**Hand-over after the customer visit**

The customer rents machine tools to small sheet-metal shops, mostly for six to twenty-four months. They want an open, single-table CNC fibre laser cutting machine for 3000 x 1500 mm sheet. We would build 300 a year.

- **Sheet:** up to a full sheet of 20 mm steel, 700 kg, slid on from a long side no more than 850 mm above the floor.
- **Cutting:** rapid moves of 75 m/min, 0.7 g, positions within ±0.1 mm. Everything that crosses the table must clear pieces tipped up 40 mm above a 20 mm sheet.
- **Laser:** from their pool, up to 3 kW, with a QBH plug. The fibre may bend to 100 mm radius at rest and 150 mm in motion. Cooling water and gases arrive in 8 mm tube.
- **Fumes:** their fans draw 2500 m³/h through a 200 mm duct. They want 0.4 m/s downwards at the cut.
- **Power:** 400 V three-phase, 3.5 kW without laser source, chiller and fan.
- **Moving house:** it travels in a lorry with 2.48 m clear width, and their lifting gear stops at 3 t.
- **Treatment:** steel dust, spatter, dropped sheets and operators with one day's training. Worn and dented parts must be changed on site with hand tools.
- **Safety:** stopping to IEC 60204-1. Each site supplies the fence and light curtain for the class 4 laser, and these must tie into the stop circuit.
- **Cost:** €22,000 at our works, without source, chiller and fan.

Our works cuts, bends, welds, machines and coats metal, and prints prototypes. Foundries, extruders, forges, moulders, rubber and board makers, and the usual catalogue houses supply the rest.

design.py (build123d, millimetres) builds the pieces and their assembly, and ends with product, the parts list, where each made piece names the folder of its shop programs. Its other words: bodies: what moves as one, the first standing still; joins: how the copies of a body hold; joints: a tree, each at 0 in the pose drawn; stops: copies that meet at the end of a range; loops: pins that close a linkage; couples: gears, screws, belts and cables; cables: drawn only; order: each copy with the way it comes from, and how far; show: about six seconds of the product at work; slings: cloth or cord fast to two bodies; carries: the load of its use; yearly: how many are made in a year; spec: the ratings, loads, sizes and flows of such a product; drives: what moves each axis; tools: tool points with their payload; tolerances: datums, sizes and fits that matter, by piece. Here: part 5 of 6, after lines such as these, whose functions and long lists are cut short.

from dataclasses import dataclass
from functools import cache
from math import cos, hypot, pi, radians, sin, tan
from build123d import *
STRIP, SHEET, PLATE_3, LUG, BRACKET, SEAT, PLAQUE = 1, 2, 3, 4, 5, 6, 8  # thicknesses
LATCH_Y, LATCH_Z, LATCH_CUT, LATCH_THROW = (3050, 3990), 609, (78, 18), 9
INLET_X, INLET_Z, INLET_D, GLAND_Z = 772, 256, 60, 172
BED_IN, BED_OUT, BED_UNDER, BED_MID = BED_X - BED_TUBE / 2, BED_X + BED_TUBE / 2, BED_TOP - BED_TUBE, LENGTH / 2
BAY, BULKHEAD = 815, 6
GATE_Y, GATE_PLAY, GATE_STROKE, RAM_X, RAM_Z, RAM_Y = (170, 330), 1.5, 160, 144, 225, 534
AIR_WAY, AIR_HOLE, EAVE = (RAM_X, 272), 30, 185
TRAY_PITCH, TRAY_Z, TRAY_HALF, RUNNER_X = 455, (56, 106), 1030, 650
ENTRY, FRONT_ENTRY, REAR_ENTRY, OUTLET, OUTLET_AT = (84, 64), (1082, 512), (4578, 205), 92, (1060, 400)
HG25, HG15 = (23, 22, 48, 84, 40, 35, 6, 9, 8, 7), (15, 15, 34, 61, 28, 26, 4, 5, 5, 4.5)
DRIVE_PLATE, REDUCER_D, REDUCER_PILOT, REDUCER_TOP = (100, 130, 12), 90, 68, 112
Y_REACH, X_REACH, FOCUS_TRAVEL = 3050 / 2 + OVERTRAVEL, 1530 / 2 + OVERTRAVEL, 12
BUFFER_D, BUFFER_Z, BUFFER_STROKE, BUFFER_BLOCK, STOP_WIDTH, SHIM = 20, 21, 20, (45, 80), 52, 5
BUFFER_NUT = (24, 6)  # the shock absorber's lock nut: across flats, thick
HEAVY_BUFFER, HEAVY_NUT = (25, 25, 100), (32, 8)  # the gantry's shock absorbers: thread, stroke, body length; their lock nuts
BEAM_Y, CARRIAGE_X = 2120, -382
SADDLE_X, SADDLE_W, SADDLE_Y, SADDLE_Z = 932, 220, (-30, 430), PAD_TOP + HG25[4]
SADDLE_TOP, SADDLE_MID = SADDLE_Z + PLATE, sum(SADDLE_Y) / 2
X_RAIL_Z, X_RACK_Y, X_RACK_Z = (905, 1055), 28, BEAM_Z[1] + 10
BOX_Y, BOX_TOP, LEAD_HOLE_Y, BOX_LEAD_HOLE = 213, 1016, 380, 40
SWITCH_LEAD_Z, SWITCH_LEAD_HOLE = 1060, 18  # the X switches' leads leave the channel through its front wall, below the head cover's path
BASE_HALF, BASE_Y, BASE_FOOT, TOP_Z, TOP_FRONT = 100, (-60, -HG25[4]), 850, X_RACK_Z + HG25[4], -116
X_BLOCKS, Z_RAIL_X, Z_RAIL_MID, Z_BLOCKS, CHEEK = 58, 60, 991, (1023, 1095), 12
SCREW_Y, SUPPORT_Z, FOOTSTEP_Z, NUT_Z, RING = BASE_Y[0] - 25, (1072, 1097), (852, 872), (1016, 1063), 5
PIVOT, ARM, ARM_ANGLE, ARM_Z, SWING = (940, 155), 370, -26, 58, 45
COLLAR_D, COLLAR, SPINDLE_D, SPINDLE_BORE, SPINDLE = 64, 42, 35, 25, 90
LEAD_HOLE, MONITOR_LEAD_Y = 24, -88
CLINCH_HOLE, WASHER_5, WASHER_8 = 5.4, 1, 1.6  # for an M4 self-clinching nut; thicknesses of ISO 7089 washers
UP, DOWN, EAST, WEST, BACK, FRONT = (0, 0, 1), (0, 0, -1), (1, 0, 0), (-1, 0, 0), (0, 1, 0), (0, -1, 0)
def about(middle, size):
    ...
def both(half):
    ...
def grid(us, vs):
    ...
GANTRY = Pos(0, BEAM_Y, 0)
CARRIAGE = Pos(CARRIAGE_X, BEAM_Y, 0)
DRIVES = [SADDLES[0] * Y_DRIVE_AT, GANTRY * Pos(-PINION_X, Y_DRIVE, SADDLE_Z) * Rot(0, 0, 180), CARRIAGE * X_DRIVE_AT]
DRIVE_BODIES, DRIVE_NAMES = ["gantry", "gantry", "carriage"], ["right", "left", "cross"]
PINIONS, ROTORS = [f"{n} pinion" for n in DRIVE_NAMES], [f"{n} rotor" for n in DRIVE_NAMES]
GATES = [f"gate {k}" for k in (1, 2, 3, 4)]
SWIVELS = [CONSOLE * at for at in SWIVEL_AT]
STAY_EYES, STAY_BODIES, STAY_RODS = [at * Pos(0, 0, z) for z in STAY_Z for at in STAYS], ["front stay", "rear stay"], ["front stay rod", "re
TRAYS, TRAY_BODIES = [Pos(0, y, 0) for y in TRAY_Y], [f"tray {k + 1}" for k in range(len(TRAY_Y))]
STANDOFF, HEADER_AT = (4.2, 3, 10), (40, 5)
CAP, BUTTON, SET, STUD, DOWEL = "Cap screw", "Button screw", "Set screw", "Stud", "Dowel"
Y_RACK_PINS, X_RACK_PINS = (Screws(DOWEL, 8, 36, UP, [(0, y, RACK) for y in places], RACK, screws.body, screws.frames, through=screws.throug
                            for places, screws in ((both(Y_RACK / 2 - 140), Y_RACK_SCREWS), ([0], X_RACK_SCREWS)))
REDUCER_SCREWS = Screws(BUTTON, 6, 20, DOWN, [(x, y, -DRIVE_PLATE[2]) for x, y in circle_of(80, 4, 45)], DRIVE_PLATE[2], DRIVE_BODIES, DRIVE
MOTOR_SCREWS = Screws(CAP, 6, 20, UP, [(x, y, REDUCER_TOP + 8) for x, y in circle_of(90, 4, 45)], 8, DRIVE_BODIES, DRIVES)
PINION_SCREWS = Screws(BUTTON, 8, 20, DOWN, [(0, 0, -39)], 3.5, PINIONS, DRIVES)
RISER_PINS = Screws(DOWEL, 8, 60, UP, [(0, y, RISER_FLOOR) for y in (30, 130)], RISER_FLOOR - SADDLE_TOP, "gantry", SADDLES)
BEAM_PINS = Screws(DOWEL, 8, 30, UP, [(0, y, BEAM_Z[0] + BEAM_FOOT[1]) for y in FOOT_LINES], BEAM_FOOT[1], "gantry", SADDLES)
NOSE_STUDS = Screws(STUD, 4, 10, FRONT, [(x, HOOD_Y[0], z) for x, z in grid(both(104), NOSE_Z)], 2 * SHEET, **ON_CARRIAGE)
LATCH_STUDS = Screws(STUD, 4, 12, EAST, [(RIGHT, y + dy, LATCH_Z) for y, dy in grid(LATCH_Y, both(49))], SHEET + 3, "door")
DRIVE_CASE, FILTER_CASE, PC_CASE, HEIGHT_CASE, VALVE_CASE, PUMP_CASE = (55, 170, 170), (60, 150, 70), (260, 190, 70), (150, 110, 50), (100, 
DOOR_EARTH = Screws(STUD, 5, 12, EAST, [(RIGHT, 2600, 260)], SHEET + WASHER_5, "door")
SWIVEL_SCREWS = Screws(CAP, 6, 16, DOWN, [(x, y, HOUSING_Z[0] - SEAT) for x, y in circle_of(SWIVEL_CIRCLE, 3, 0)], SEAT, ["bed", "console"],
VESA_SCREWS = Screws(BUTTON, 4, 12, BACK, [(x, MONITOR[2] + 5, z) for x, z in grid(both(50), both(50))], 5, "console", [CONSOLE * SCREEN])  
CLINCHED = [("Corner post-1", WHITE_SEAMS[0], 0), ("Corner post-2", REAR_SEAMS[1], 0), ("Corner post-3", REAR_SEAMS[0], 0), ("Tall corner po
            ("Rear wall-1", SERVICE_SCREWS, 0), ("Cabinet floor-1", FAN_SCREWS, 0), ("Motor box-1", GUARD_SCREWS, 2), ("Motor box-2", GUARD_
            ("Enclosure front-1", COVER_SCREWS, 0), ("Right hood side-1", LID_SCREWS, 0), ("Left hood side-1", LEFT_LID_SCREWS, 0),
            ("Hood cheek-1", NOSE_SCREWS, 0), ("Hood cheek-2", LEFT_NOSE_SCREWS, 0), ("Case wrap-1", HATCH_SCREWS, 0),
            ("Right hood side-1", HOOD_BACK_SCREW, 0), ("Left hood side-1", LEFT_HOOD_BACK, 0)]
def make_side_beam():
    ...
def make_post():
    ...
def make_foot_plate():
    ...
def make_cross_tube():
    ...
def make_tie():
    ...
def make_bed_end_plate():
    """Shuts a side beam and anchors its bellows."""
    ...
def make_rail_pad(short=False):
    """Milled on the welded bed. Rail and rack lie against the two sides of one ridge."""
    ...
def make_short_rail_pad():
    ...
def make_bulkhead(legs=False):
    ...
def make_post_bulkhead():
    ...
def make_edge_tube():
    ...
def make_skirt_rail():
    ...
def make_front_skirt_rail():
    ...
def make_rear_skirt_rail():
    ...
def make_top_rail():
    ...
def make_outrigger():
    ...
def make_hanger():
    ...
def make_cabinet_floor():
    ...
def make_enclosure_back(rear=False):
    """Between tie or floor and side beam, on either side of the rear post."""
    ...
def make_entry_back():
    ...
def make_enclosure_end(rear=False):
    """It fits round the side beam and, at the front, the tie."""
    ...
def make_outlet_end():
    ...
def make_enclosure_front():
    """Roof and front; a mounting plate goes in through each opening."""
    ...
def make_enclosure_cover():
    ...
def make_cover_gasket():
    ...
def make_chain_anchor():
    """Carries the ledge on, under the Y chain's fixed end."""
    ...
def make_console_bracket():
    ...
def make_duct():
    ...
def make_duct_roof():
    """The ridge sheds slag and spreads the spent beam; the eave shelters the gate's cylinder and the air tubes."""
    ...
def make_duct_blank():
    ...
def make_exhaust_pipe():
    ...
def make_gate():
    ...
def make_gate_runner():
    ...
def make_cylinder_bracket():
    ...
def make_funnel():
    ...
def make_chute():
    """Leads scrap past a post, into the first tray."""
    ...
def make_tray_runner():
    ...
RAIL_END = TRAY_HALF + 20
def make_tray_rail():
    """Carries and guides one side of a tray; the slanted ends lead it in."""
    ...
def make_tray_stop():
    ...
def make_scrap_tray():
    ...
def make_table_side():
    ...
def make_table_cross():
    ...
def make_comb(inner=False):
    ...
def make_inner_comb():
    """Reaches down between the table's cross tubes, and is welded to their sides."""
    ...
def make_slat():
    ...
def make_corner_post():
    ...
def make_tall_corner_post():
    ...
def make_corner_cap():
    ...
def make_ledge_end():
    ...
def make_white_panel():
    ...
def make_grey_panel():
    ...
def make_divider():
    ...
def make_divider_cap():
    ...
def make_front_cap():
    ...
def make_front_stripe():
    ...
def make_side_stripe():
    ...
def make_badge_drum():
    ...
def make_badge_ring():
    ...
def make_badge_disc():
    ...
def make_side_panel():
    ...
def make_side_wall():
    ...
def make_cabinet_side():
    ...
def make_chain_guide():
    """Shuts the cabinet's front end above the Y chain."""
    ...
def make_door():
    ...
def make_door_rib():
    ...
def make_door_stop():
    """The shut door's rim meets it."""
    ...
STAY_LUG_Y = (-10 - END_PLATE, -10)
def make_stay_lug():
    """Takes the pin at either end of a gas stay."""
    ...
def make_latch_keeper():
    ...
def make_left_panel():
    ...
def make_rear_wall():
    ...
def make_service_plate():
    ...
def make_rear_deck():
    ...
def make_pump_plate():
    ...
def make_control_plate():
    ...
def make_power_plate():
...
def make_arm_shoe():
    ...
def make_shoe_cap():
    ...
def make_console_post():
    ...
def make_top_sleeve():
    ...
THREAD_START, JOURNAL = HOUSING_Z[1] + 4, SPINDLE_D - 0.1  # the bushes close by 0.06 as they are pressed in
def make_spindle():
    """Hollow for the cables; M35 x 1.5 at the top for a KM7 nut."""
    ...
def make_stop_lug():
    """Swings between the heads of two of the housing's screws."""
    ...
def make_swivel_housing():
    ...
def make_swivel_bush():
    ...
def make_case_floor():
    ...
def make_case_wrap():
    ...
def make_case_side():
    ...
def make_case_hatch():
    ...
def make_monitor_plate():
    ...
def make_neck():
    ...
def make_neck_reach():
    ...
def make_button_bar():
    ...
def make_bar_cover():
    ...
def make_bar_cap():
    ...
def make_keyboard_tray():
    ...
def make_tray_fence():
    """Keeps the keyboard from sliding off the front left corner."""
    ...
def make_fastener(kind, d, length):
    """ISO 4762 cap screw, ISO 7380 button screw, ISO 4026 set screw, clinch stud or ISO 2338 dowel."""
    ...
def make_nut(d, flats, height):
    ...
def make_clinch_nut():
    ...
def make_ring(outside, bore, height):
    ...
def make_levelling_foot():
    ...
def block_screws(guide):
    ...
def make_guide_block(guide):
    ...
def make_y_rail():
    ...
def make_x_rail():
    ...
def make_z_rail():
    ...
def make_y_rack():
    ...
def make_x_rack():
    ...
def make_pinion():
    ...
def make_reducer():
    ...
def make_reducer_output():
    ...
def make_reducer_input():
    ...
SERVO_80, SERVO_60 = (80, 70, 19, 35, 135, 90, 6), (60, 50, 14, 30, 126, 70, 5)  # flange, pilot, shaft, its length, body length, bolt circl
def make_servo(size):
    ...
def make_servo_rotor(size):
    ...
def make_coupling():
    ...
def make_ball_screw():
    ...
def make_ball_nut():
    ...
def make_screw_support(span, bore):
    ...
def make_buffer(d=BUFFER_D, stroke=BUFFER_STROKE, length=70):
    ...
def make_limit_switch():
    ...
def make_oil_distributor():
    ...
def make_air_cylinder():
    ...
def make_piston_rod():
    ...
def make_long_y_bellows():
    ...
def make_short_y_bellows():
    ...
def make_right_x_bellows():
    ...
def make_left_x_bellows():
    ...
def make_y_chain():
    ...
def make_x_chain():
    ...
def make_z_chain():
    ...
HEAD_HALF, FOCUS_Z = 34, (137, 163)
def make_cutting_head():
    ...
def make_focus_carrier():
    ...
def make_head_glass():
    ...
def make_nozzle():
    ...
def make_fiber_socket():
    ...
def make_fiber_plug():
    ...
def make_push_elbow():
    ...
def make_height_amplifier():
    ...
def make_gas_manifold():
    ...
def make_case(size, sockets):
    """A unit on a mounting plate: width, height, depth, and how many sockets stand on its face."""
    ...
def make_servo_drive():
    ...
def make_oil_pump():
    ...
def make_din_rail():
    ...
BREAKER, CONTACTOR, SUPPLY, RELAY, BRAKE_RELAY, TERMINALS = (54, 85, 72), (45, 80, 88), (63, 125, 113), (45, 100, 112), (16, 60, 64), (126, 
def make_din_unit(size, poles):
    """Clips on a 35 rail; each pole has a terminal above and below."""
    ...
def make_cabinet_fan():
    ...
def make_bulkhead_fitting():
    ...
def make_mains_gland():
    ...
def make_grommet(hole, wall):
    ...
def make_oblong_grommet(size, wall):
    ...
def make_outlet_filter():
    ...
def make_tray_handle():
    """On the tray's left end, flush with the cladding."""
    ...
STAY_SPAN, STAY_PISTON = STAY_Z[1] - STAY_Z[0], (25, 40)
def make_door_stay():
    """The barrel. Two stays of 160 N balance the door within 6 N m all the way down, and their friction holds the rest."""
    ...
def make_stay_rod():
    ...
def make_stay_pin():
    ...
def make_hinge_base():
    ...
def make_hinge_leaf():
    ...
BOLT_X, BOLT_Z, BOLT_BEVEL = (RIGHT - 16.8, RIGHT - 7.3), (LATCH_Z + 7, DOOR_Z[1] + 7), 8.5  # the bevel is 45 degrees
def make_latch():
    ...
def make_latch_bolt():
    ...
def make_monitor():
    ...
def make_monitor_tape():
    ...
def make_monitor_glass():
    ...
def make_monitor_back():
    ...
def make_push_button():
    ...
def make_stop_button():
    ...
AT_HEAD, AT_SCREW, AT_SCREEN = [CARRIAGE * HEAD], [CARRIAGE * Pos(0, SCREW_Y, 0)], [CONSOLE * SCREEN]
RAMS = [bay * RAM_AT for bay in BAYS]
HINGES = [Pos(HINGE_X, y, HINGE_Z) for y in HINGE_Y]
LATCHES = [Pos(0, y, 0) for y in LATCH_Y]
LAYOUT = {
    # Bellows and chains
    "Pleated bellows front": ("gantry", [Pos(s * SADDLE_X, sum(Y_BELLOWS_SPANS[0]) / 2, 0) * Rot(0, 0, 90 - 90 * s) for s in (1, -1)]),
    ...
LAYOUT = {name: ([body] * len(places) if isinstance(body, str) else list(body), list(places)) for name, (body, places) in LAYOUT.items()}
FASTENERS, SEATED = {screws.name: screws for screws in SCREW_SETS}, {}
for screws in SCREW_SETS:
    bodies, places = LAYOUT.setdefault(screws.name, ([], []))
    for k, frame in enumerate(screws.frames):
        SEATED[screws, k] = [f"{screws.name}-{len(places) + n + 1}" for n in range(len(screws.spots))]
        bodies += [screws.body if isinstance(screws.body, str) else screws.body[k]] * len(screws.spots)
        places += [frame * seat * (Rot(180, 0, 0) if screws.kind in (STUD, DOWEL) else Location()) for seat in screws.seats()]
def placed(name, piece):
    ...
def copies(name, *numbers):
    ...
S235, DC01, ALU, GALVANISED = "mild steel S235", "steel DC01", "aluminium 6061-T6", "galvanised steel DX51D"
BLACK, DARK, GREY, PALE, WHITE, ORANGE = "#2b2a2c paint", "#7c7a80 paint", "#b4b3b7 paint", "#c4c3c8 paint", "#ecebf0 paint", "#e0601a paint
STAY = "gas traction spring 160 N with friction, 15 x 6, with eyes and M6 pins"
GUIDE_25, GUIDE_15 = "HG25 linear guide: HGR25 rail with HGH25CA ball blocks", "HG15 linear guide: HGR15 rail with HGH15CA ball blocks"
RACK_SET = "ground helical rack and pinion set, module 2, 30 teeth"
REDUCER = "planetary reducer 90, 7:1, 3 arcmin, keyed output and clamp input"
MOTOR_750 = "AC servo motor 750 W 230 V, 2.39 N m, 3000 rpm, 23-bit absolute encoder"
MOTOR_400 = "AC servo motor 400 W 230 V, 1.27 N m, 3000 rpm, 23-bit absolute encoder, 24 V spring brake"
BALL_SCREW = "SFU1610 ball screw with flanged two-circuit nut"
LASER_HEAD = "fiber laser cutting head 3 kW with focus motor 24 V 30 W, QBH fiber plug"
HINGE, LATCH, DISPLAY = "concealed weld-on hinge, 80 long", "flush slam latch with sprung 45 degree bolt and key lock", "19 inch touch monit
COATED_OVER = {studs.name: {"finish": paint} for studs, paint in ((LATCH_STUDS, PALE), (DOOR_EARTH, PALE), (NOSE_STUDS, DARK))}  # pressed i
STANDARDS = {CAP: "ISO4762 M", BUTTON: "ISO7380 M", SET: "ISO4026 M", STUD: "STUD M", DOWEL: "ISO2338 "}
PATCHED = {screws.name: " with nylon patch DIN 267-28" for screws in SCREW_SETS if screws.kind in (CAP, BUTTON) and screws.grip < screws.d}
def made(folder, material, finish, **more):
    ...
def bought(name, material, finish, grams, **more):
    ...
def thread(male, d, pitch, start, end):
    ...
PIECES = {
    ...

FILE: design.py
    "Door stop": made("door_stop", S235, PALE),
    "Stay lug": made("stay_lug", S235, PALE),
    "Stay pin": bought(STAY, "steel", "zinc steel", 8, threads=[{"male": True, "d": 6, "pitch": 1, "from": [0, STAY_LUG_Y[0], 0], "to": [0, STAY_LUG_Y[1], 0]}]),
    "Door stay": bought(STAY, "steel", "black paint", 130),
    "Stay rod": bought(STAY, "steel", "chrome", 85),
    "Badge drum": made("badge_drum", ALU, WHITE),
    "Badge ring": made("badge_ring", "acrylic", "#f2a51c plastic"),
    "Badge disc": made("badge_disc", "acrylic", "#333235 plastic"),
    "Hinge base": bought(HINGE, "steel", "steel", 70),
    "Hinge leaf": bought(HINGE, "steel", "steel", 35),
    "Latch": bought(LATCH, "zinc", "black paint", 160),
    "Latch bolt": bought(LATCH, "steel", "zinc steel", 40),
    "Nut M4": {"bought": "ISO4032 M4"},
    "Nut M5": {"bought": "ISO4032 M5"},
    "Earth lug": bought("serrated ring terminal M5", "copper", "nickel", 0.5),
    "Bulkhead fitting": bought("compression bulkhead union, 8 tube, M14 x 1, 40 bar, cleaned for oxygen", "brass", "nickel", 35, threads=thread(True, 14, 1, -22, 0)),
    "Fitting nut": bought("lock nut M14 x 1", "brass", "nickel", 3, threads=thread(False, 14, 1, 0, 4)),
    "Mains gland": bought("cable gland M25", "PA6", "black plastic", 20, threads=thread(True, 25, 1.5, -10, 0)),
    "Gland nut": bought("gland lock nut M25 x 1.5", "PA6", "black plastic", 4, threads=thread(False, 25, 1.5, 0, 5)),
    "Fiber grommet": bought("open grommet 60", "rubber", "black rubber", 8),
    "Air grommet": bought("open grommet 30, for 6 plate", "rubber", "black rubber", 4),
    "Hose grommet": bought("open grommet 60, for 6 plate", "rubber", "black rubber", 10),
    "Clinch nut": {"bought": "CLINCH M4"},
    # Electrics
    "Cable entry": bought("split cable entry frame 84 x 64 with slit sealing inserts, IP54", "rubber", "black rubber", 60),
    "Outlet filter": bought("snap-in outlet filter 92 x 92 with mat, IP54", "ABS", "light grey plastic", 70),
    "Cover gasket": bought("self-adhesive EPDM foam gasket 24 x 3, squeezed to 2", "foam", "black rubber", 25),
    "Enclosure cover": made("enclosure_cover", DC01, PALE),
    "Pump plate": made("pump_plate", GALVANISED, "zinc steel"),
    "Control plate": made("control_plate", GALVANISED, "zinc steel"),
    "Power plate": made("power_plate", GALVANISED, "zinc steel"),
    "Interface board": made("interface_board", "FR4", "green"),
    "Standoff": {"bought": "STANDOFF M3x10"},
    "Servo drive": bought("AC servo drive 750 W 230 V, 5.5 A rated, 17 A peak, with built-in braking resistor, quick stop input, dynamic brake and safe torque off", "PC-ABS V0", "dark grey plastic", 1300),
    "Line filter": bought("line filter for three phases and neutral, 400 V 20 A", "steel", "zinc steel", 900),
    "Control computer": bought("fanless industrial PC 24 V 45 W with four-axis motion card", "aluminium", "black paint", 3000),
    "Height controller": bought("capacitive height controller 24 V 8 W", "aluminium", "aluminium", 500),
    "Valve island": bought("valve island, four 5/2 solenoid valves 24 V 2 W", "aluminium", "aluminium", 600),
    "Oil pump": bought("timed lubrication pump 24 V 10 W, 1 litre", "PC", "#d9c27a plastic", 1500),
    "Mounting rail": bought("DIN rail 35 x 7.5, 300 long", "steel", "zinc steel", 100),
    "Main breaker": bought("three-pole circuit breaker and isolator 400 V C20", "PA6 V0", "white plastic", 360),
    "Contactor": bought("contactor 400 V 18 A with mirror contact, 24 V coil 5 W", "PA6 V0", "light grey plastic", 480),
    "Safety relay": bought("two-channel safety relay 24 V, three instant and three delayed safety contacts 6 A, monitored reset and feedback loop", "PA6 V0", "yellow plastic", 350),
    "Power supply": bought("DIN rail power supply 230 V to 24 V 10 A", "aluminium", "aluminium", 1000),
    "Terminal row": bought("row of 18 spring terminals 4 mm2, with earth terminals and a fuse terminal for each branch", "PA6 V0", "#e2672a plastic", 200),
    "Brake relay": bought("DIN rail relay 24 V 6 A with suppressor", "PA6 V0", "light grey plastic", 60),
    "Cabinet fan": bought("filter fan 120 x 38 with mat, IP54, 24 V 6 W", "PBT-GF30 V0", "black plastic", 260),
    # Guides and rack drives
    "Y rail": bought(GUIDE_25, "steel", "steel", 11500),
    "X rail": bought(GUIDE_25, "steel", "steel", 5700),
    "Z rail": bought(GUIDE_15, "steel", "steel", 380),
    "Guide block": bought(GUIDE_25, "steel", "steel", 510, threads=block_screws(HG25).threads()),
    "Z block": bought(GUIDE_15, "steel", "steel", 180, threads=block_screws(HG15).threads()),
    "Y rack": bought(RACK_SET, "steel", "blackened steel", 13900),
    "X rack": bought(RACK_SET, "steel", "blackened steel", 7000),
    "Pinion": bought(RACK_SET, "steel", "steel", 460),
    "Reducer": bought(REDUCER, "steel", "aluminium", 2400, threads=REDUCER_SCREWS.threads() + MOTOR_SCREWS.threads()),
    "Reducer output": bought(REDUCER, "steel", "steel", 800, threads=PINION_SCREWS.threads()),
    "Reducer input": bought(REDUCER, "steel", "steel", 200),
    "Servo motor": bought(MOTOR_750, "aluminium", "black paint", 2000),
    "Servo rotor": bought(MOTOR_750, "steel", "steel", 800),
    "Drive plate": made("drive_plate", ALU, "aluminium"),
    "Pinion washer": made("pinion_washer", S235, "zinc steel"),
    "Stop bracket": made("stop_bracket", S235, "zinc steel"),
    "Stop shim": made("stop_shim", S235, "zinc steel"),
    "Buffer block": made("buffer_block", S235, "zinc steel"),
    "Heavy buffer block": made("heavy_buffer_block", S235, "zinc steel"),
    "Striker": made("striker", S235, "zinc steel"),
    "Washer M8": {"bought": "ISO7089 M8"},
    "Oil distributor": bought("four-way metering oil distributor, 4 tube", "aluminium", "aluminium", 90),
    "Buffer": bought("hydraulic shock absorber M20 x 1.5, stroke 20, 100 J, with rubber cap", "steel", "blackened steel", 150,
                     threads=[{"male": True, "d": BUFFER_D, "pitch": 1.5, "from": [0, BUFFER_STROKE + 8, BUFFER_Z], "to": [0, BUFFER_STROKE + 78, BUFFER_Z]}]),
    "Buffer nut": bought("lock nut M20 x 1.5, 24 across flats", "steel", "blackened steel", 9, threads=thread(False, BUFFER_D, 1.5, 0, BUFFER_NUT[1])),
    "Heavy buffer": bought("hydraulic shock absorber M25 x 1.5, stroke 25, 200 J, with rubber cap", "steel", "blackened steel", 360,
                           threads=[{"male": True, "d": HEAVY_BUFFER[0], "pitch": 1.5, "from": [0, HEAVY_BUFFER[1] + 8, BUFFER_Z], "to": [0, HEAVY_BUFFER[1] + 8 + HEAVY_BUFFER[2], BUFFER_Z]}]),
    "Heavy buffer nut": bought("lock nut M25 x 1.5, 32 across flats", "steel", "blackened steel", 25, threads=thread(False, HEAVY_BUFFER[0], 1.5, 0, HEAVY_NUT[1])),
    "Limit switch": bought("inductive limit switch 24 V, PNP, normally closed, 4 mm", "PBT-GF30", "#e8b81c plastic", 25),
    # Gantry
    "Right saddle": made("right_saddle", ALU, WHITE),
    "Left saddle": made("left_saddle", ALU, WHITE),
    "Riser": made("riser", ALU, WHITE),
    "Beam": made("beam", "aluminium 6063-T6", "aluminium"),
    "Right end plate": made("right_end_plate", ALU, "aluminium"),
    "Left end plate": made("left_end_plate", ALU, "aluminium"),
    "Right end cover": made("right_end_cover", DC01, WHITE),
    "Left end cover": made("left_end_cover", DC01, WHITE),
    "Motor box": made("motor_box", DC01, WHITE),
    "Motor box side": made("motor_box_side", DC01, WHITE),
    "Motor hatch": made("motor_hatch", DC01, WHITE),
    "Right guard": made("right_guard", DC01, WHITE),
    "Left guard": made("left_guard", DC01, WHITE),
    "Chain channel": made("chain_channel", DC01, WHITE),
    "Spout front": made("spout_front", DC01, WHITE),
    "Spout back": made("spout_back", DC01, WHITE),
    "Spout wrap": made("spout_wrap", DC01, WHITE),
    "Spout bar": made("spout_bar", S235, WHITE),
    "Spout plate": made("spout_plate", DC01, WHITE),
    "Channel bracket": made("channel_bracket", S235, WHITE),
    "Hatch bar": made("hatch_bar", S235, WHITE),
    "Lead grommet": bought("open grommet 40", "rubber", "black rubber", 4),
    "Channel grommet": bought("open grommet 18", "rubber", "black rubber", 1),
    # Carriage and Z unit
    "Carriage base": made("carriage_base", ALU, "aluminium"),
    "Carriage top": made("carriage_top", ALU, "aluminium"),
    "Carriage cheek": made("carriage_cheek", ALU, "aluminium"),
    "Slide": made("slide", ALU, "aluminium"),
    "Slide spacer": made("slide_spacer", ALU, "aluminium"),
    "Nut bracket": made("nut_bracket", ALU, "aluminium"),
    "Chain shelf": made("chain_shelf", S235, "zinc steel"),
    "Z motor": bought(MOTOR_400, "aluminium", "black paint", 1350),
    "Z rotor": bought(MOTOR_400, "steel", "steel", 400),
    "Coupling": bought("disc coupling with clamp hubs, 10 and 14 bores", "aluminium", "aluminium", 75),
    "Ball screw": bought(BALL_SCREW, "steel", "steel", 330, threads=thread(True, 12, 1, SUPPORT_Z[1], SUPPORT_Z[1] + 10)),
    "Ball nut": bought(BALL_SCREW, "steel", "steel", 200),
    "Fixed support": bought("BK12 support with paired 7001 angular-contact bearings", "steel", "blackened steel", 410),
    "Floating support": bought("BF12 support with a 6000 ball bearing", "steel", "blackened steel", 300),
    "Support nut": bought("bearing lock nut M12 x 1", "steel", "blackened steel", 14, threads=thread(False, 12, 1, 0, 8)),
    "Z buffer": bought("self-adhesive rubber buffer ring 27 x 17 x 5", "rubber", "black rubber", 2),
    "Cutting head": bought(LASER_HEAD, "aluminium", "dark grey paint", 3000),
    "Focus carrier": bought(LASER_HEAD, "aluminium", "black paint", 60),
    "Head glass": bought(LASER_HEAD, "glass", "clear", 8),
    "Ceramic ring": bought(LASER_HEAD, "ceramic", "white", 14),
    "Nozzle": bought(LASER_HEAD, "copper", "copper", 20),
    "Fiber socket": bought(LASER_HEAD, "stainless steel", "chrome", 140),
    "Fiber plug": bought(LASER_HEAD, "stainless steel", "chrome", 170),
    "Push elbow": bought(LASER_HEAD, "brass", "nickel", 12),
    "Height amplifier": bought("preamplifier for the capacitive nozzle sensor", "aluminium", "aluminium", 70),
    "Gas manifold": bought("cutting gas manifold 25 bar: two solenoid valves 24 V 6 W, proportional valve, check valves", "aluminium", "aluminium", 1500),
    "Right hood side": made("right_hood_side", DC01, GREY),
    "Left hood side": made("left_hood_side", DC01, GREY),
    "Hood lid": made("hood_lid", DC01, GREY),
    "Chain stand": made("chain_stand", S235, GREY),
    "Chain perch": made("chain_perch", DC01, GREY),
    "Hood grommet": bought("oblong open grommet 90 x 44", "rubber", "black rubber", 7),
    "Hood cheek": made("hood_cheek", DC01, BLACK),
    "Hood front": made("hood_front", DC01, DARK),
    "Hood plaque": made("hood_plaque", "acrylic", "#8a878d plastic"),
    # Console
    "Arm shoe": made("arm_shoe", S235, WHITE),
    "Shoe cap": made("shoe_cap", S235, WHITE),
    "Arm tube": made("arm_tube", S235, WHITE),
    "Elbow foot": made("elbow_foot", S235, WHITE),
    "Elbow wedge": made("elbow_wedge", S235, WHITE),
    "Elbow leg": made("elbow_leg", S235, WHITE),
    "Console post": made("console_post", S235, WHITE),
    "Top sleeve": made("top_sleeve", S235, WHITE),
    "Spindle": made("spindle", S235, WHITE, threads=thread(True, SPINDLE_D, 1.5, SPINDLE, THREAD_START)),
    "Swivel housing": made("swivel_housing", "free-cutting steel 11SMnPb30", "zinc steel"),
    "Swivel bush": made("swivel_bush", "phosphor bronze", "bronze"),
    "Stop lug": made("stop_lug", S235, WHITE),
    "Friction washer": bought("disc spring washer 48 x 35.5, 2.6 high when free", "spring steel", "blackened steel", 12),
    "Spindle nut": bought("self-locking ring nut KM7, M35 x 1.5", "steel", "zinc steel", 70, threads=thread(False, SPINDLE_D, 1.5, 0, 9)),
    "Case floor": made("case_floor", S235, WHITE),
    "Case wrap": made("case_wrap", DC01, WHITE),
    "Case side": made("case_side", DC01, WHITE),
    "Case hatch": made("case_hatch", DC01, WHITE),
    "Monitor plate": made("monitor_plate", S235, WHITE),
    "Neck": made("neck", S235, WHITE),
    "Neck reach": made("neck_reach", S235, WHITE),
    "Button bar": made("button_bar", S235, WHITE),
    "Bar cover": made("bar_cover", DC01, WHITE),
    "Bar cap": made("bar_cap", DC01, WHITE),
    "Keyboard tray": made("keyboard_tray", DC01, WHITE),
    "Tray fence": made("tray_fence", DC01, WHITE),
    "Monitor": bought(DISPLAY, "aluminium", "#b9b8bd paint", 1800),
    "Monitor tape": bought(DISPLAY, "foam", "black rubber", 2),
    "Monitor glass": bought(DISPLAY, "glass", "#6f6f70 plastic", 700),
    "Monitor back": bought(DISPLAY, "ABS", "#3b3b3d plastic", 1200, threads=VESA_SCREWS.threads()),
    "Neck grommet": bought("open grommet 24, for 6 plate", "rubber", "black rubber", 3),
    "Monitor grommet": bought("open grommet 24", "rubber", "black rubber", 2),
    "Push button": bought("flush push button 22 mm, 24 V 2 A, with plug-in terminals", "stainless steel", "stainless steel", 30, threads=thread(True, 22, 1, -16, 0)),
    "Stop button": bought("emergency stop button 22 mm, two break contacts 24 V 2 A, with plug-in terminals", "PA6", "red plastic", 60, threads=thread(True, 22, 1, -16, 0)),
    "Button nut": bought("lock nut M22 x 1", "brass", "nickel", 6, threads=thread(False, 22, 1, 0, 4)),
    **{name: {"bought": f"{STANDARDS[s.kind]}{s.d}x{s.length}{PATCHED.get(name, '')}", **COATED_OVER.get(name, {})} for name, s in FASTENERS.items()},
}

if __name__ == "__main__":
    assembly = Compound(children=[
        *placed("Pleated bellows front", make_short_y_bellows()),  # Pleated bellows front
        *placed("Pleated bellows rear", make_long_y_bellows()),  # Pleated bellows rear
        *placed("Pleated bellows right", make_right_x_bellows()),  # Pleated bellows right
        *placed("Pleated bellows left", make_left_x_bellows()),  # Pleated bellows left
        *placed("Enclosed cable chain Y", make_y_chain()),  # Enclosed cable chain Y
        *placed("Enclosed cable chain X", make_x_chain()),  # Enclosed cable chain X
        *placed("Enclosed cable chain Z", make_z_chain()),  # Enclosed cable chain Z
        *placed("Side beam", make_side_beam()),  # Side beam
        *placed("Post", make_post()),  # Post
        *placed("Foot plate", make_foot_plate()),  # Foot plate
        *placed("Cross tube", make_cross_tube()),  # Cross tube
        *placed("Tie", make_tie()),  # Tie
        *placed("Bed end plate", make_bed_end_plate()),  # Bed end plate
        *placed("Rail pad", make_rail_pad()),  # Rail pad
        *placed("Short rail pad", make_short_rail_pad()),  # Short rail pad
        *placed("Post bulkhead", make_post_bulkhead()),  # Post bulkhead
        *placed("Bulkhead", make_bulkhead()),  # Bulkhead
        *placed("Edge tube", make_edge_tube()),  # Edge tube
        *placed("Skirt rail", make_skirt_rail()),  # Skirt rail
        *placed("Front skirt rail", make_front_skirt_rail()),  # Front skirt rail
        *placed("Rear skirt rail", make_rear_skirt_rail()),  # Rear skirt rail
        *placed("Top rail", make_top_rail()),  # Top rail
        *placed("Outrigger", make_outrigger()),  # Outrigger
        *placed("Hanger", make_hanger()),  # Hanger
        *placed("Cabinet floor", make_cabinet_floor()),  # Cabinet floor
        *placed("Enclosure back", make_enclosure_back()),  # Enclosure back
        *placed("Entry back", make_entry_back()),  # Entry back
        *placed("Enclosure end", make_enclosure_end()),  # Enclosure end
        *placed("Outlet end", make_outlet_end()),  # Outlet end
        *placed("Enclosure front", make_enclosure_front()),  # Enclosure front
        *placed("Chain anchor", make_chain_anchor()),  # Chain anchor

        *placed("Console bracket", make_console_bracket()),  # Console bracket
        *placed("Duct", make_duct()),  # Duct
        *placed("Duct roof", make_duct_roof()),  # Duct roof
        *placed("Duct blank", make_duct_blank()),  # Duct blank
        *placed("Exhaust pipe", make_exhaust_pipe()),  # Exhaust pipe
        *placed("Gate runner", make_gate_runner()),  # Gate runner
        *placed("Cylinder bracket", make_cylinder_bracket()),  # Cylinder bracket
        *placed("Funnel", make_funnel()),  # Funnel
        *placed("Chute", make_chute()),  # Chute
        *placed("Tray runner", make_tray_runner()),  # Tray runner
        *placed("Tray rail", make_tray_rail()),  # Tray rail
        *placed("Tray stop", make_tray_stop()),  # Tray stop
        *placed("Gate", make_gate()),  # Gate
        *placed("Scrap tray", make_scrap_tray()),  # Scrap tray
        *placed("Tray handle", make_tray_handle()),  # Tray handle
        *placed("Levelling foot", make_levelling_foot()),  # Levelling foot
        *placed("Foot nut", make_nut(20, 30, 18)),  # Foot nut
        *placed("Air cylinder", make_air_cylinder()),  # Air cylinder
        *placed("Piston rod", make_piston_rod()),  # Piston rod
        *placed("Cylinder nut", make_nut(22, 30, 8)),  # Cylinder nut
        *placed("Rod nut", make_nut(10, 16, 5)),  # Rod nut
        *placed("Table side", make_table_side()),  # Table side
        *placed("Table cross", make_table_cross()),  # Table cross
        *placed("Comb", make_comb()),  # Comb
        *placed("Inner comb", make_inner_comb()),  # Inner comb
        *placed("Slat", make_slat()),  # Slat
        *placed("Corner post", make_corner_post()),  # Corner post
        *placed("Tall corner post", make_tall_corner_post()),  # Tall corner post
        *placed("Corner cap", make_corner_cap()),  # Corner cap
        *placed("Ledge end", make_ledge_end()),  # Ledge end
        *placed("White panel", make_white_panel()),  # White panel
        *placed("Grey panel", make_grey_panel()),  # Grey panel
        *placed("Front cap", make_front_cap()),  # Front cap
        *placed("Front stripe", make_front_stripe()),  # Front stripe
        *placed("Side stripe", make_side_stripe()),  # Side stripe
        *placed("Side panel", make_side_panel()),  # Side panel
        *placed("Side wall", make_side_wall()),  # Side wall
        *placed("Cabinet side", make_cabinet_side()),  # Cabinet side
        *placed("Chain guide", make_chain_guide()),  # Chain guide
        *placed("Left panel", make_left_panel()),  # Left panel
        *placed("Rear wall", make_rear_wall()),  # Rear wall
        *placed("Service plate", make_service_plate()),  # Service plate
        *placed("Rear deck", make_rear_deck()),  # Rear deck
        *placed("Divider", make_divider()),  # Divider
        *placed("Divider cap", make_divider_cap()),  # Divider cap
        *placed("Latch keeper", make_latch_keeper()),  # Latch keeper
        *placed("Door", make_door()),  # Door
        *placed("Door rib", make_door_rib()),  # Door rib
        *placed("Door stop", make_door_stop()),  # Door stop
        *placed("Stay lug", make_stay_lug()),  # Stay lug
        *placed("Stay pin", make_stay_pin()),  # Stay pin
        *placed("Door stay", make_door_stay()),  # Door stay
        *placed("Stay rod", make_stay_rod()),  # Stay rod
        *placed("Badge drum", make_badge_drum()),  # Badge drum
        *placed("Badge ring", make_badge_ring()),  # Badge ring
        *placed("Badge disc", make_badge_disc()),  # Badge disc
        *placed("Hinge base", make_hinge_base()),  # Hinge base
        *placed("Hinge leaf", make_hinge_leaf()),  # Hinge leaf
        *placed("Latch", make_latch()),  # Latch
        *placed("Latch bolt", make_latch_bolt()),  # Latch bolt
        *placed("Nut M4", make_nut(4, 7, 3.2)),  # Nut M4
        *placed("Nut M5", make_nut(5, 8, 4.7)),  # Nut M5
        *placed("Earth lug", make_ring(10, 5.3, WASHER_5)),  # Earth lug
        *placed("Bulkhead fitting", make_bulkhead_fitting()),  # Bulkhead fitting
        *placed("Fitting nut", make_nut(14, 17, 4)),  # Fitting nut
        *placed("Mains gland", make_mains_gland()),  # Mains gland
        *placed("Gland nut", make_nut(25, 31, 5)),  # Gland nut
        *placed("Fiber grommet", make_grommet(INLET_D, SHEET)),  # Fiber grommet
        *placed("Air grommet", make_grommet(AIR_HOLE, BULKHEAD)),  # Air grommet
        *placed("Hose grommet", make_grommet(INLET_D, BULKHEAD)),  # Hose grommet
        *placed("Clinch nut", make_clinch_nut()),  # Clinch nut
        *placed("Cable entry", make_oblong_grommet(ENTRY, SHEET)),  # Cable entry
        *placed("Outlet filter", make_outlet_filter()),  # Outlet filter
        *placed("Cover gasket", make_cover_gasket()),  # Cover gasket
        *placed("Enclosure cover", make_enclosure_cover()),  # Enclosure cover
        *placed("Pump plate", make_pump_plate()),  # Pump plate
        *placed("Control plate", make_control_plate()),  # Control plate
        *placed("Power plate", make_power_plate()),  # Power plate
        *placed("Interface board", make_interface_board()),  # Interface board
        *placed("Standoff", make_ring(*STANDOFF)),  # Standoff
        *placed("Servo drive", make_servo_drive()),  # Servo drive
        *placed("Line filter", make_case(FILTER_CASE, 2)),  # Line filter
        *placed("Control computer", make_case(PC_CASE, 4)),  # Control computer
        *placed("Height controller", make_case(HEIGHT_CASE, 3)),  # Height controller
        *placed("Valve island", make_case(VALVE_CASE, 2)),  # Valve island
        *placed("Oil pump", make_oil_pump()),  # Oil pump
        *placed("Mounting rail", make_din_rail()),  # Mounting rail
        *placed("Main breaker", make_din_unit(BREAKER, 3)),  # Main breaker
        *placed("Contactor", make_din_unit(CONTACTOR, 4)),  # Contactor
        *placed("Safety relay", make_din_unit(RELAY, 6)),  # Safety relay
        *placed("Power supply", make_din_unit(SUPPLY, 4)),  # Power supply
        *placed("Terminal row", make_din_unit(TERMINALS, 18)),  # Terminal row
        *placed("Brake relay", make_din_unit(BRAKE_RELAY, 2)),  # Brake relay
        *placed("Cabinet fan", make_cabinet_fan()),  # Cabinet fan
        *placed("Y rail", make_y_rail()),  # Y rail
        *placed("X rail", make_x_rail()),  # X rail
        *placed("Z rail", make_z_rail()),  # Z rail
        *placed("Guide block", make_guide_block(HG25)),  # Guide block
        *placed("Z block", make_guide_block(HG15)),  # Z block
        *placed("Y rack", make_y_rack()),  # Y rack
        *placed("X rack", make_x_rack()),  # X rack
        *placed("Pinion", make_pinion()),  # Pinion
        *placed("Reducer", make_reducer()),  # Reducer
        *placed("Reducer output", make_reducer_output()),  # Reducer output
        *placed("Reducer input", make_reducer_input()),  # Reducer input
        *placed("Servo motor", make_servo(SERVO_80)),  # Servo motor
        *placed("Servo rotor", make_servo_rotor(SERVO_80)),  # Servo rotor
        *placed("Drive plate", make_drive_plate()),  # Drive plate
        *placed("Pinion washer", make_pinion_washer()),  # Pinion washer
        *placed("Stop bracket", make_stop_bracket()),  # Stop bracket
        *placed("Stop shim", make_stop_shim()),  # Stop shim
        *placed("Buffer block", make_buffer_block()),  # Buffer block
        *placed("Heavy buffer block", make_heavy_buffer_block()),  # Heavy buffer block
        *placed("Striker", make_striker()),  # Striker
        *placed("Washer M8", make_ring(16, 8.4, WASHER_8)),  # Washer M8
        *placed("Oil distributor", make_oil_distributor()),  # Oil distributor
        *placed("Buffer", make_buffer()),  # Buffer
        *placed("Buffer nut", make_nut(BUFFER_D, *BUFFER_NUT)),  # Buffer nut
        *placed("Heavy buffer", make_buffer(*HEAVY_BUFFER)),  # Heavy buffer
        *placed("Heavy buffer nut", make_nut(HEAVY_BUFFER[0], *HEAVY_NUT)),  # Heavy buffer nut
        *placed("Limit switch", make_limit_switch()),  # Limit switch
        *placed("Right saddle", make_right_saddle()),  # Right saddle
        *placed("Left saddle", make_left_saddle()),  # Left saddle
        *placed("Riser", make_riser()),  # Riser
        *placed("Beam", make_beam()),  # Beam
        *placed("Right end plate", make_right_end_plate()),  # Right end plate
        *placed("Left end plate", make_left_end_plate()),  # Left end plate
        *placed("Right end cover", make_right_end_cover()),  # Right end cover
        *placed("Left end cover", make_left_end_cover()),  # Left end cover
        *placed("Motor box", make_motor_box()),  # Motor box
        *placed("Motor box side", make_motor_box_side()),  # Motor box side
        *placed("Motor hatch", make_motor_hatch()),  # Motor hatch
        *placed("Right guard", make_right_guard()),  # Right guard
        *placed("Left guard", make_left_guard()),  # Left guard
        *placed("Chain channel", make_chain_channel()),  # Chain channel
        *placed("Spout front", make_spout_front()),  # Spout front
        *placed("Spout back", make_spout_back()),  # Spout back
        *placed("Spout wrap", make_spout_wrap()),  # Spout wrap
        *placed("Spout bar", make_spout_bar()),  # Spout bar
        *placed("Spout plate", make_spout_plate()),  # Spout plate
        *placed("Channel bracket", make_channel_bracket()),  # Channel bracket
        *placed("Hatch bar", make_hatch_bar()),  # Hatch bar
        *placed("Lead grommet", make_grommet(BOX_LEAD_HOLE, SHEET)),  # Lead grommet
        *placed("Channel grommet", make_grommet(SWITCH_LEAD_HOLE, SHEET)),  # Channel grommet
        *placed("Carriage base", make_carriage_base()),  # Carriage base
        *placed("Carriage top", make_carriage_top()),  # Carriage top
        *placed("Carriage cheek", make_carriage_cheek()),  # Carriage cheek
        *placed("Slide", make_slide()),  # Slide
        *placed("Slide spacer", make_slide_spacer()),  # Slide spacer
        *placed("Nut bracket", make_nut_bracket()),  # Nut bracket
        *placed("Chain shelf", make_chain_shelf()),  # Chain shelf
        *placed("Z motor", make_servo(SERVO_60)),  # Z motor
        *placed("Z rotor", make_servo_rotor(SERVO_60)),  # Z rotor
        *placed("Coupling", make_coupling()),  # Coupling
        *placed("Ball screw", make_ball_screw()),  # Ball screw
        *placed("Ball nut", make_ball_nut()),  # Ball nut
        *placed("Fixed support", make_screw_support(SUPPORT_Z, 12)),  # Fixed support
        *placed("Floating support", make_screw_support(FOOTSTEP_Z, 10)),  # Floating support
        *placed("Support nut", make_nut(12, 19, 8)),  # Support nut
        *placed("Z buffer", make_ring(27, 17, RING)),  # Z buffer
        *placed("Cutting head", make_cutting_head()),  # Cutting head
        *placed("Focus carrier", make_focus_carrier()),  # Focus carrier
        *placed("Head glass", make_head_glass()),  # Head glass
        *placed("Ceramic ring", make_ring(28, 8, 8)),  # Ceramic ring
        *placed("Nozzle", make_nozzle()),  # Nozzle
        *placed("Fiber socket", make_fiber_socket()),  # Fiber socket
        *placed("Fiber plug", make_fiber_plug()),  # Fiber plug
        *placed("Push elbow", make_push_elbow()),  # Push elbow
        *placed("Height amplifier", make_height_amplifier()),  # Height amplifier
        *placed("Gas manifold", make_gas_manifold()),  # Gas manifold
        *placed("Right hood side", make_right_hood_side()),  # Right hood side
        *placed("Left hood side", make_left_hood_side()),  # Left hood side
        *placed("Hood lid", make_hood_lid()),  # Hood lid
        *placed("Chain stand", make_chain_stand()),  # Chain stand
        *placed("Chain perch", make_chain_perch()),  # Chain perch
        *placed("Hood grommet", make_oblong_grommet(HOOD_INLET, LUG)),  # Hood grommet
        *placed("Hood cheek", make_hood_cheek()),  # Hood cheek
        *placed("Hood front", make_hood_front()),  # Hood front
        *placed("Hood plaque", make_hood_plaque()),  # Hood plaque
        *placed("Arm shoe", make_arm_shoe()),  # Arm shoe
        *placed("Shoe cap", make_shoe_cap()),  # Shoe cap
        *placed("Arm tube", make_arm_tube()),  # Arm tube
        *placed("Elbow foot", make_elbow_foot()),  # Elbow foot
        *placed("Elbow wedge", make_elbow_wedge()),  # Elbow wedge
        *placed("Elbow leg", make_elbow_leg()),  # Elbow leg
        *placed("Console post", make_console_post()),  # Console post
        *placed("Top sleeve", make_top_sleeve()),  # Top sleeve
        *placed("Spindle", make_spindle()),  # Spindle
        *placed("Swivel housing", make_swivel_housing()),  # Swivel housing
        *placed("Swivel bush", make_swivel_bush()),  # Swivel bush
        *placed("Stop lug", make_stop_lug()),  # Stop lug
        *placed("Friction washer", make_ring(48, 35.5, 2)),  # Friction washer
        *placed("Spindle nut", make_ring(52, SPINDLE_D, 9)),  # Spindle nut
        *placed("Case floor", make_case_floor()),  # Case floor
        *placed("Case wrap", make_case_wrap()),  # Case wrap
        *placed("Case side", make_case_side()),  # Case side
        *placed("Case hatch", make_case_hatch()),  # Case hatch
        *placed("Monitor plate", make_monitor_plate()),  # Monitor plate
        *placed("Neck", make_neck()),  # Neck
        *placed("Neck reach", make_neck_reach()),  # Neck reach
        *placed("Button bar", make_button_bar()),  # Button bar
        *placed("Bar cover", make_bar_cover()),  # Bar cover
        *placed("Bar cap", make_bar_cap()),  # Bar cap
        *placed("Keyboard tray", make_keyboard_tray()),  # Keyboard tray
        *placed("Tray fence", make_tray_fence()),  # Tray fence
        *placed("Monitor", make_monitor()),  # Monitor
        *placed("Monitor tape", make_monitor_tape()),  # Monitor tape
        *placed("Monitor glass", make_monitor_glass()),  # Monitor glass
        *placed("Monitor back", make_monitor_back()),  # Monitor back
        *placed("Neck grommet", make_grommet(LEAD_HOLE, SEAT)),  # Neck grommet
        *placed("Monitor grommet", make_grommet(LEAD_HOLE, SHEET)),  # Monitor grommet
        *placed("Push button", make_push_button()),  # Push button
        *placed("Stop button", make_stop_button()),  # Stop button
        *placed("Button nut", make_nut(22, 27, 4)),  # Button nut
        *placed("Button screw M3x6", make_fastener(BUTTON, 3, 6)),  # Button screw M3x6
        *placed("Button screw M4x6", make_fastener(BUTTON, 4, 6)),  # Button screw M4x6
        *placed("Button screw M4x8", make_fastener(BUTTON, 4, 8)),  # Button screw M4x8
        *placed("Button screw M4x10", make_fastener(BUTTON, 4, 10)),  # Button screw M4x10
        *placed("Button screw M4x12", make_fastener(BUTTON, 4, 12)),  # Button screw M4x12
        *placed("Button screw M4x16", make_fastener(BUTTON, 4, 16)),  # Button screw M4x16
        *placed("Button screw M5x8", make_fastener(BUTTON, 5, 8)),  # Button screw M5x8
        *placed("Button screw M5x10", make_fastener(BUTTON, 5, 10)),  # Button screw M5x10
        *placed("Button screw M5x12", make_fastener(BUTTON, 5, 12)),  # Button screw M5x12
        *placed("Button screw M5x14", make_fastener(BUTTON, 5, 14)),  # Button screw M5x14
        *placed("Button screw M5x16", make_fastener(BUTTON, 5, 16)),  # Button screw M5x16
        *placed("Button screw M5x20", make_fastener(BUTTON, 5, 20)),  # Button screw M5x20
        *placed("Button screw M6x8", make_fastener(BUTTON, 6, 8)),  # Button screw M6x8
        *placed("Button screw M6x12", make_fastener(BUTTON, 6, 12)),  # Button screw M6x12
        *placed("Button screw M6x20", make_fastener(BUTTON, 6, 20)),  # Button screw M6x20
        *placed("Button screw M8x20", make_fastener(BUTTON, 8, 20)),  # Button screw M8x20
        *placed("Button screw M8x25", make_fastener(BUTTON, 8, 25)),  # Button screw M8x25
        *placed("Cap screw M3x12", make_fastener(CAP, 3, 12)),  # Cap screw M3x12
        *placed("Cap screw M3x25", make_fastener(CAP, 3, 25)),  # Cap screw M3x25
        *placed("Cap screw M4x8", make_fastener(CAP, 4, 8)),  # Cap screw M4x8
        *placed("Cap screw M4x20", make_fastener(CAP, 4, 20)),  # Cap screw M4x20
        *placed("Cap screw M4x40", make_fastener(CAP, 4, 40)),  # Cap screw M4x40
        *placed("Cap screw M4x45", make_fastener(CAP, 4, 45)),  # Cap screw M4x45
        *placed("Cap screw M5x16", make_fastener(CAP, 5, 16)),  # Cap screw M5x16
        *placed("Cap screw M5x25", make_fastener(CAP, 5, 25)),  # Cap screw M5x25
        *placed("Cap screw M5x30", make_fastener(CAP, 5, 30)),  # Cap screw M5x30
        *placed("Cap screw M5x40", make_fastener(CAP, 5, 40)),  # Cap screw M5x40
        *placed("Cap screw M6x10", make_fastener(CAP, 6, 10)),  # Cap screw M6x10
        *placed("Cap screw M6x16", make_fastener(CAP, 6, 16)),  # Cap screw M6x16
        *placed("Cap screw M6x20", make_fastener(CAP, 6, 20)),  # Cap screw M6x20
        *placed("Cap screw M6x25", make_fastener(CAP, 6, 25)),  # Cap screw M6x25
        *placed("Cap screw M6x35", make_fastener(CAP, 6, 35)),  # Cap screw M6x35
        *placed("Cap screw M6x40", make_fastener(CAP, 6, 40)),  # Cap screw M6x40
        *placed("Cap screw M8x35", make_fastener(CAP, 8, 35)),  # Cap screw M8x35
        *placed("Cap screw M10x35", make_fastener(CAP, 10, 35)),  # Cap screw M10x35
        *placed("Cap screw M10x65", make_fastener(CAP, 10, 65)),  # Cap screw M10x65
        *placed("Dowel 8x30", make_fastener(DOWEL, 8, 30)),  # Dowel 8x30
        *placed("Dowel 8x36", make_fastener(DOWEL, 8, 36)),  # Dowel 8x36
        *placed("Dowel 8x60", make_fastener(DOWEL, 8, 60)),  # Dowel 8x60
        *placed("Set screw M4x5", make_fastener(SET, 4, 5)),  # Set screw M4x5
        *placed("Set screw M6x6", make_fastener(SET, 6, 6)),  # Set screw M6x6
        *placed("Stud M4x10", make_fastener(STUD, 4, 10)),  # Stud M4x10
        *placed("Stud M4x12", make_fastener(STUD, 4, 12)),  # Stud M4x12
        *placed("Stud M5x12", make_fastener(STUD, 5, 12)),  # Stud M5x12
    ])

# ---------------------------------------------------------------- bodies, joins and joints

BODIES = {"bed": []}
for name, (bodies, _) in LAYOUT.items():
    for copy, body in zip(copies(name), bodies):
        BODIES.setdefault(body, []).append(copy)


def joined(how, name, other, *numbers):
    """Joins each copy of a piece to the copy of another that has the same number, or to those listed in turn."""
    mates = copies(other, *numbers)
    return [[copy, mates[k % len(mates)], how] for k, copy in enumerate(copies(name))]


def welds(*rows):
    return [join for name, other, *numbers in rows for join in joined("weld", name, other, *numbers)]


def spanning(name, each):
    """Welds of what lies between the two bulkheads of each bay."""
    walls = [wall for pair in zip(copies("Post bulkhead"), copies("Bulkhead") + [None]) for wall in pair]
    return [[copy, walls[k // each + end], "weld"] for k, copy in enumerate(copies(name)) for end in (0, 1)]


def seated(screws):
    return [copy for k in range(len(screws.frames)) for copy in SEATED[screws, k]]


NUT_HOLDERS = dict(zip(copies("Clinch nut"), [(sheet, screws) for sheet, screws, _ in CLINCHED for _ in screws.spots]))
JOINS = [
    # Bed
    *welds(("Foot plate", "Post"), ("Post", "Side beam", 1, 1, 1, 2, 2, 2), ("Cross tube", "Side beam", 1), ("Cross tube", "Side beam", 2),
           ("Tie", "Post", 1, 2, 4, 5), ("Tie", "Post", 2, 3, 5, 6), ("Bed end plate", "Side beam", 1, 1, 2, 2), ("Rail pad", "Side beam"), ("Short rail pad", "Side beam"), ("Edge tube", "Side beam"),
           ("Post bulkhead", "Cross tube", 2, 4, 6), ("Post bulkhead", "Post", 1, 2, 3), ("Post bulkhead", "Post", 4, 5, 6),
           ("Bulkhead", "Cross tube", 3, 5), ("Bulkhead", "Tie", 1, 2), ("Bulkhead", "Tie", 3, 4), ("Bed end plate", "Top rail", 2, 1),
           ("Outrigger", "Post"), ("Outrigger", "Skirt rail", 2), ("Front skirt rail", "Skirt rail", 1), ("Front skirt rail", "Skirt rail", 2), ("Rear skirt rail", "Skirt rail"),
           ("Hanger", "Side beam", 1), ("Cabinet floor", "Skirt rail", 2), ("Cabinet floor", "Outrigger", 3), ("Console bracket", "Post"), ("Chain anchor", "Side beam", 1),
           ("Enclosure back", "Tie", 2), ("Enclosure back", "Side beam", 1), ("Entry back", "Cabinet floor"), ("Entry back", "Side beam", 1),
           *[(wall, *other) for wall in ("Enclosure end", "Outlet end", "Enclosure front") for other in (("Cabinet floor",), ("Side beam", 1))],
           ("Tray rail", "Tray runner", 1), ("Tray rail", "Tray runner", 2), ("Tray stop", "Tray rail"), ("Tray handle", "Scrap tray"),
           ("Duct roof", "Duct"), ("Cylinder bracket", "Duct"), ("Duct blank", "Post bulkhead", 1), ("Exhaust pipe", "Post bulkhead", 3),
           ("Chute", "Post bulkhead", 1, 1, 2, 2, 2, 2, 3, 3), ("Post bulkhead", "Tray runner", 1), ("Post bulkhead", "Tray runner", 2)),
    *[[post, "Skirt rail-1", "weld"] for post in copies("Post", 4, 5, 6)],
    *spanning("Duct", 1), *spanning("Gate runner", 1), *spanning("Funnel", 2),
    *[[grommet, wall, "snap"] for grommet, wall in zip(copies("Air grommet") + copies("Hose grommet"), ["Bulkhead-1", "Post bulkhead-2"] + ["Bulkhead-2", "Post bulkhead-3"] * 3)],
    ["Cable entry-1", "Enclosure end-1", "snap"], ["Cable entry-2", "Entry back-1", "snap"], *joined("snap", "Outlet filter", "Outlet end"), *joined("glue", "Cover gasket", "Enclosure front"),
    *[[pin, bar, "press"] for pins, name in ((Y_RACK_PINS, "Y rack"), (X_RACK_PINS, "X rack")) for k, bar in enumerate(copies(name)) for pin in SEATED[pins, k]],
    # Table
    *welds(("Table cross", "Table side", 1), ("Table cross", "Table side", 2)),
    *[[comb, tube, "weld"] for comb, tube in zip(copies("Comb"), copies("Table side"))],
    *[[comb, tube, "weld"] for comb, tube in grid(copies("Inner comb"), copies("Table cross"))],
    *[[slat, comb, "rests"] for slat, comb in grid(copies("Slat"), copies("Comb") + copies("Inner comb"))],
    # Cladding and electrics
    *[[cap, post, "weld"] for cap, post in zip(copies("Corner cap"), copies("Corner post") + copies("Tall corner post"))],
    *welds(("Ledge end", "Tall corner post"), ("Front cap", "Grey panel"), ("Divider cap", "Divider"), ("Side wall", "Side panel"), ("Chain guide", "Cabinet side"), ("Latch keeper", "Cabinet side"),
           ("Hinge base", "Cabinet side"), ("Hinge leaf", "Door"), ("Door rib", "Door"), ("Door stop", "Cabinet side")),
    *[[lug, sheet, "weld"] for lug, sheet in zip(copies("Stay lug"), ["Door-1"] * 2 + ["Cabinet side-1"] * 2)],
    *joined("glue", "Front stripe", "White panel"), *joined("glue", "Side stripe", "Side panel"),
    *joined("glue", "Badge ring", "Badge drum"), *joined("glue", "Badge disc", "Badge drum"),
    *[[stud, "Door-1", "press"] for studs in (LATCH_STUDS, DOOR_EARTH) for stud in seated(studs)],
    *joined("snap", "Fiber grommet", "Rear wall"), *joined("press", "Standoff", "Control plate"),
    *[join for unit in ("Main breaker", "Contactor", "Safety relay", "Power supply") for join in joined("snap", unit, "Mounting rail", 1)],
    *joined("snap", "Terminal row", "Mounting rail", 2), *joined("snap", "Brake relay", "Mounting rail", 2), *[[nut, sheet, "press"] for nut, (sheet, _) in NUT_HOLDERS.items()],
    # Gantry and carriage
    *[[pin, riser, "press"] for pins in (RISER_PINS, BEAM_PINS) for k, riser in enumerate(copies("Riser")) for pin in SEATED[pins, k]],
    *welds(("Motor box side", "Motor box"), ("Hatch bar", "Motor box"), ("Channel bracket", "Chain channel"), ("Spout plate", "Chain channel"), ("Spout front", "Spout bar", 1), ("Spout back", "Spout bar", 2),
           ("Spout front", "Spout plate"), ("Spout back", "Spout plate")),
    *[[grommet, sheet, "snap"] for grommet, sheet in zip(copies("Lead grommet"), copies("Motor box") + copies("Chain channel", 1, 1))], *joined("snap", "Hood grommet", "Chain stand"),
    *joined("snap", "Channel grommet", "Chain channel"),
    *joined("glue", "Heavy buffer", "Heavy buffer block"),  # screwed in with a drop of medium threadlocker, then locked by its nut
    *joined("clamp", "Reducer input", "Servo rotor"), *joined("clamp", "Coupling", "Z rotor"), *joined("clamp", "Coupling", "Ball screw"),
    ["Z buffer-1", "Floating support-1", "glue"], ["Z buffer-2", "Fixed support-1", "glue"],
    *[[stud, "Hood front-1", "press"] for stud in seated(NOSE_STUDS)], *joined("glue", "Hood plaque", "Hood front"),
    # Console
    *welds(("Shoe cap", "Arm shoe"), ("Arm tube", "Arm shoe"), ("Elbow foot", "Arm tube"), ("Elbow wedge", "Elbow foot"), ("Elbow leg", "Elbow wedge"), ("Arm shoe", "Spindle", 1),
           ("Top sleeve", "Spindle", 2), ("Case wrap", "Case floor"), ("Case side", "Case floor"), ("Case side", "Case wrap"),
           ("Monitor plate", "Case wrap"), ("Neck", "Case floor"), ("Neck reach", "Neck"), ("Button bar", "Neck reach"),
           ("Bar cap", "Button bar"), ("Keyboard tray", "Button bar"), ("Tray fence", "Keyboard tray"), ("Stop lug", "Spindle")),
    *joined("press", "Swivel bush", "Swivel housing"),
    *joined("snap", "Neck grommet", "Case floor"), *joined("snap", "Monitor grommet", "Case wrap"),
]


def spot(frame, *point):
    return tuple(round(v, 2) for v in (frame * Pos(*point or (0, 0, 0))).position)


def joint(name, kind, on, moves, at, axis, span=None, **more):
    return {"name": name, "type": kind, "on": on, "moves": moves, "at": at, "axis": axis, **({"range": span} if span else {}), **more}


Y_RANGE, X_RANGE = about(BED_MID - BEAM_Y - SADDLE_MID, 2 * Y_REACH), about(-CARRIAGE_X, 2 * X_REACH)
Z_RANGE = (FOOTSTEP_Z[1] + RING - NUT_Z[0], SUPPORT_Z[0] - RING - NUT_Z[1])  # all three run from buffer to buffer; the working strokes are 3050, 1530 and 130
AXES, LATCH_BOLTS = ["Y axis", "Y axis", "X axis"], ["front latch", "rear latch"]
JOINTS = [
    joint("Y axis", "slide", "bed", "gantry", spot(GANTRY, 0, SADDLE_MID, SADDLE_Z), BACK, Y_RANGE),
    joint("X axis", "slide", "gantry", "carriage", spot(CARRIAGE, 0, BASE_Y[1], sum(X_RAIL_Z) / 2), EAST, X_RANGE),
    joint("Z axis", "slide", "carriage", "slide", spot(CARRIAGE, 0, SCREW_Y, sum(Z_BLOCKS) / 2), UP, Z_RANGE),
    joint("focus", "slide", "slide", "focus", spot(AT_HEAD[0], 0, 0, sum(FOCUS_Z) / 2), UP, both(FOCUS_TRAVEL)),
    *[joint(name, "hinge", on, name, spot(at, 0, 0, z), UP) for names, z in ((PINIONS, -20), (ROTORS, REDUCER_TOP)) for name, on, at in zip(names, DRIVE_BODIES, DRIVES)],
    joint("z screw", "hinge", "carriage", "z screw", spot(AT_SCREW[0], 0, 0, SUPPORT_Z[0]), UP),
    *[joint(gate, "slide", "bed", gate, spot(at), BACK, (0, GATE_STROKE)) for gate, at in zip(GATES, RAMS)],
    joint("arm swing", "hinge", "bed", "arm", spot(SWIVELS[0]), UP, both(SWING), holds_by=["Friction washer-1", "Swivel bush-3"]),
    joint("console turn", "hinge", "arm", "console", spot(SWIVELS[1]), UP, both(SWING), holds_by=["Friction washer-2", "Swivel bush-4"]),
    joint("door", "hinge", "bed", "door", spot(HINGES[1]), BACK, (0, 90), after=dict.fromkeys(LATCH_BOLTS, -LATCH_THROW), holds_by=["Door stay-1", "Stay rod-1"]),
    *[joint(stay, "hinge", "door", stay, spot(at), BACK) for stay, at in zip(STAY_BODIES, STAY_EYES)],
    *[joint(piston, "slide", stay, piston, spot(at, 0, 0, sum(STAY_PISTON) / 2), UP) for stay, piston, at in zip(STAY_BODIES, STAY_RODS, STAY_EYES)],
    *[joint(tray, "slide", "bed", tray, spot(at, 0, 0, TRAY_Z[0]), WEST, (0, 2 * RAIL_END), comes_out=True, lifts_off=True) for tray, at in zip(TRAY_BODIES, TRAYS)],
    *[joint(bolt, "slide", "door", bolt, spot(at, sum(BOLT_X) / 2, 0, LATCH_Z), UP, (-LATCH_THROW, 0), holds_by=[f"Latch-{k}", f"Latch bolt-{k}"])
      for k, (bolt, at) in enumerate(zip(LATCH_BOLTS, LATCHES), 1)],
]
LOOPS = [{"between": [piston, "bed"], "at": spot(at), "axis": BACK} for piston, at in zip(STAY_RODS, STAY_EYES[2:])]
# The controller's limits brake the axes from full speed. Should they fail, the switch starts a quick stop: of the gantry's 233 J the motors take 99 over the 33 that
# are left, and each shock absorber 67 of its 200. With the carriage at one end and a drive that pushes on, the nearer takes 177, with 8.9 kN. The carriage brings 56 J to one of 100.
END_STOPS = [
    *[{"joint": axis, "at": end, "between": [f"Striker-{before + k}", f"{buffer}-{k}"]}
      for axis, span, before, buffer in (("Y axis", Y_RANGE, 0, "Heavy buffer"), ("X axis", X_RANGE, 4, "Buffer")) for k, end in enumerate(span, 1)],
    *[{"joint": "Z axis", "at": end, "between": ["Ball nut-1", f"Z buffer-{k}"]} for k, end in enumerate(Z_RANGE, 1)],
    {"joint": "door", "at": 90, "between": ["Door stay-1", "Stay rod-1"]},
    *[{"joint": tray, "at": 0, "between": [f"Scrap tray-{k}", f"Tray stop-{2 * k}"]} for k, tray in enumerate(TRAY_BODIES, 1)],
    {"joint": "arm swing", "at": -SWING, "between": ["Stop lug-1", SEATED[SWIVEL_SCREWS, 0][0]]}, {"joint": "arm swing", "at": SWING, "between": ["Stop lug-1", SEATED[SWIVEL_SCREWS, 0][1]]},
    {"joint": "console turn", "at": -SWING, "between": ["Stop lug-2", SEATED[SWIVEL_SCREWS, 1][1]]}, {"joint": "console turn", "at": SWING, "between": ["Stop lug-2", SEATED[SWIVEL_SCREWS, 1][0]]},
]
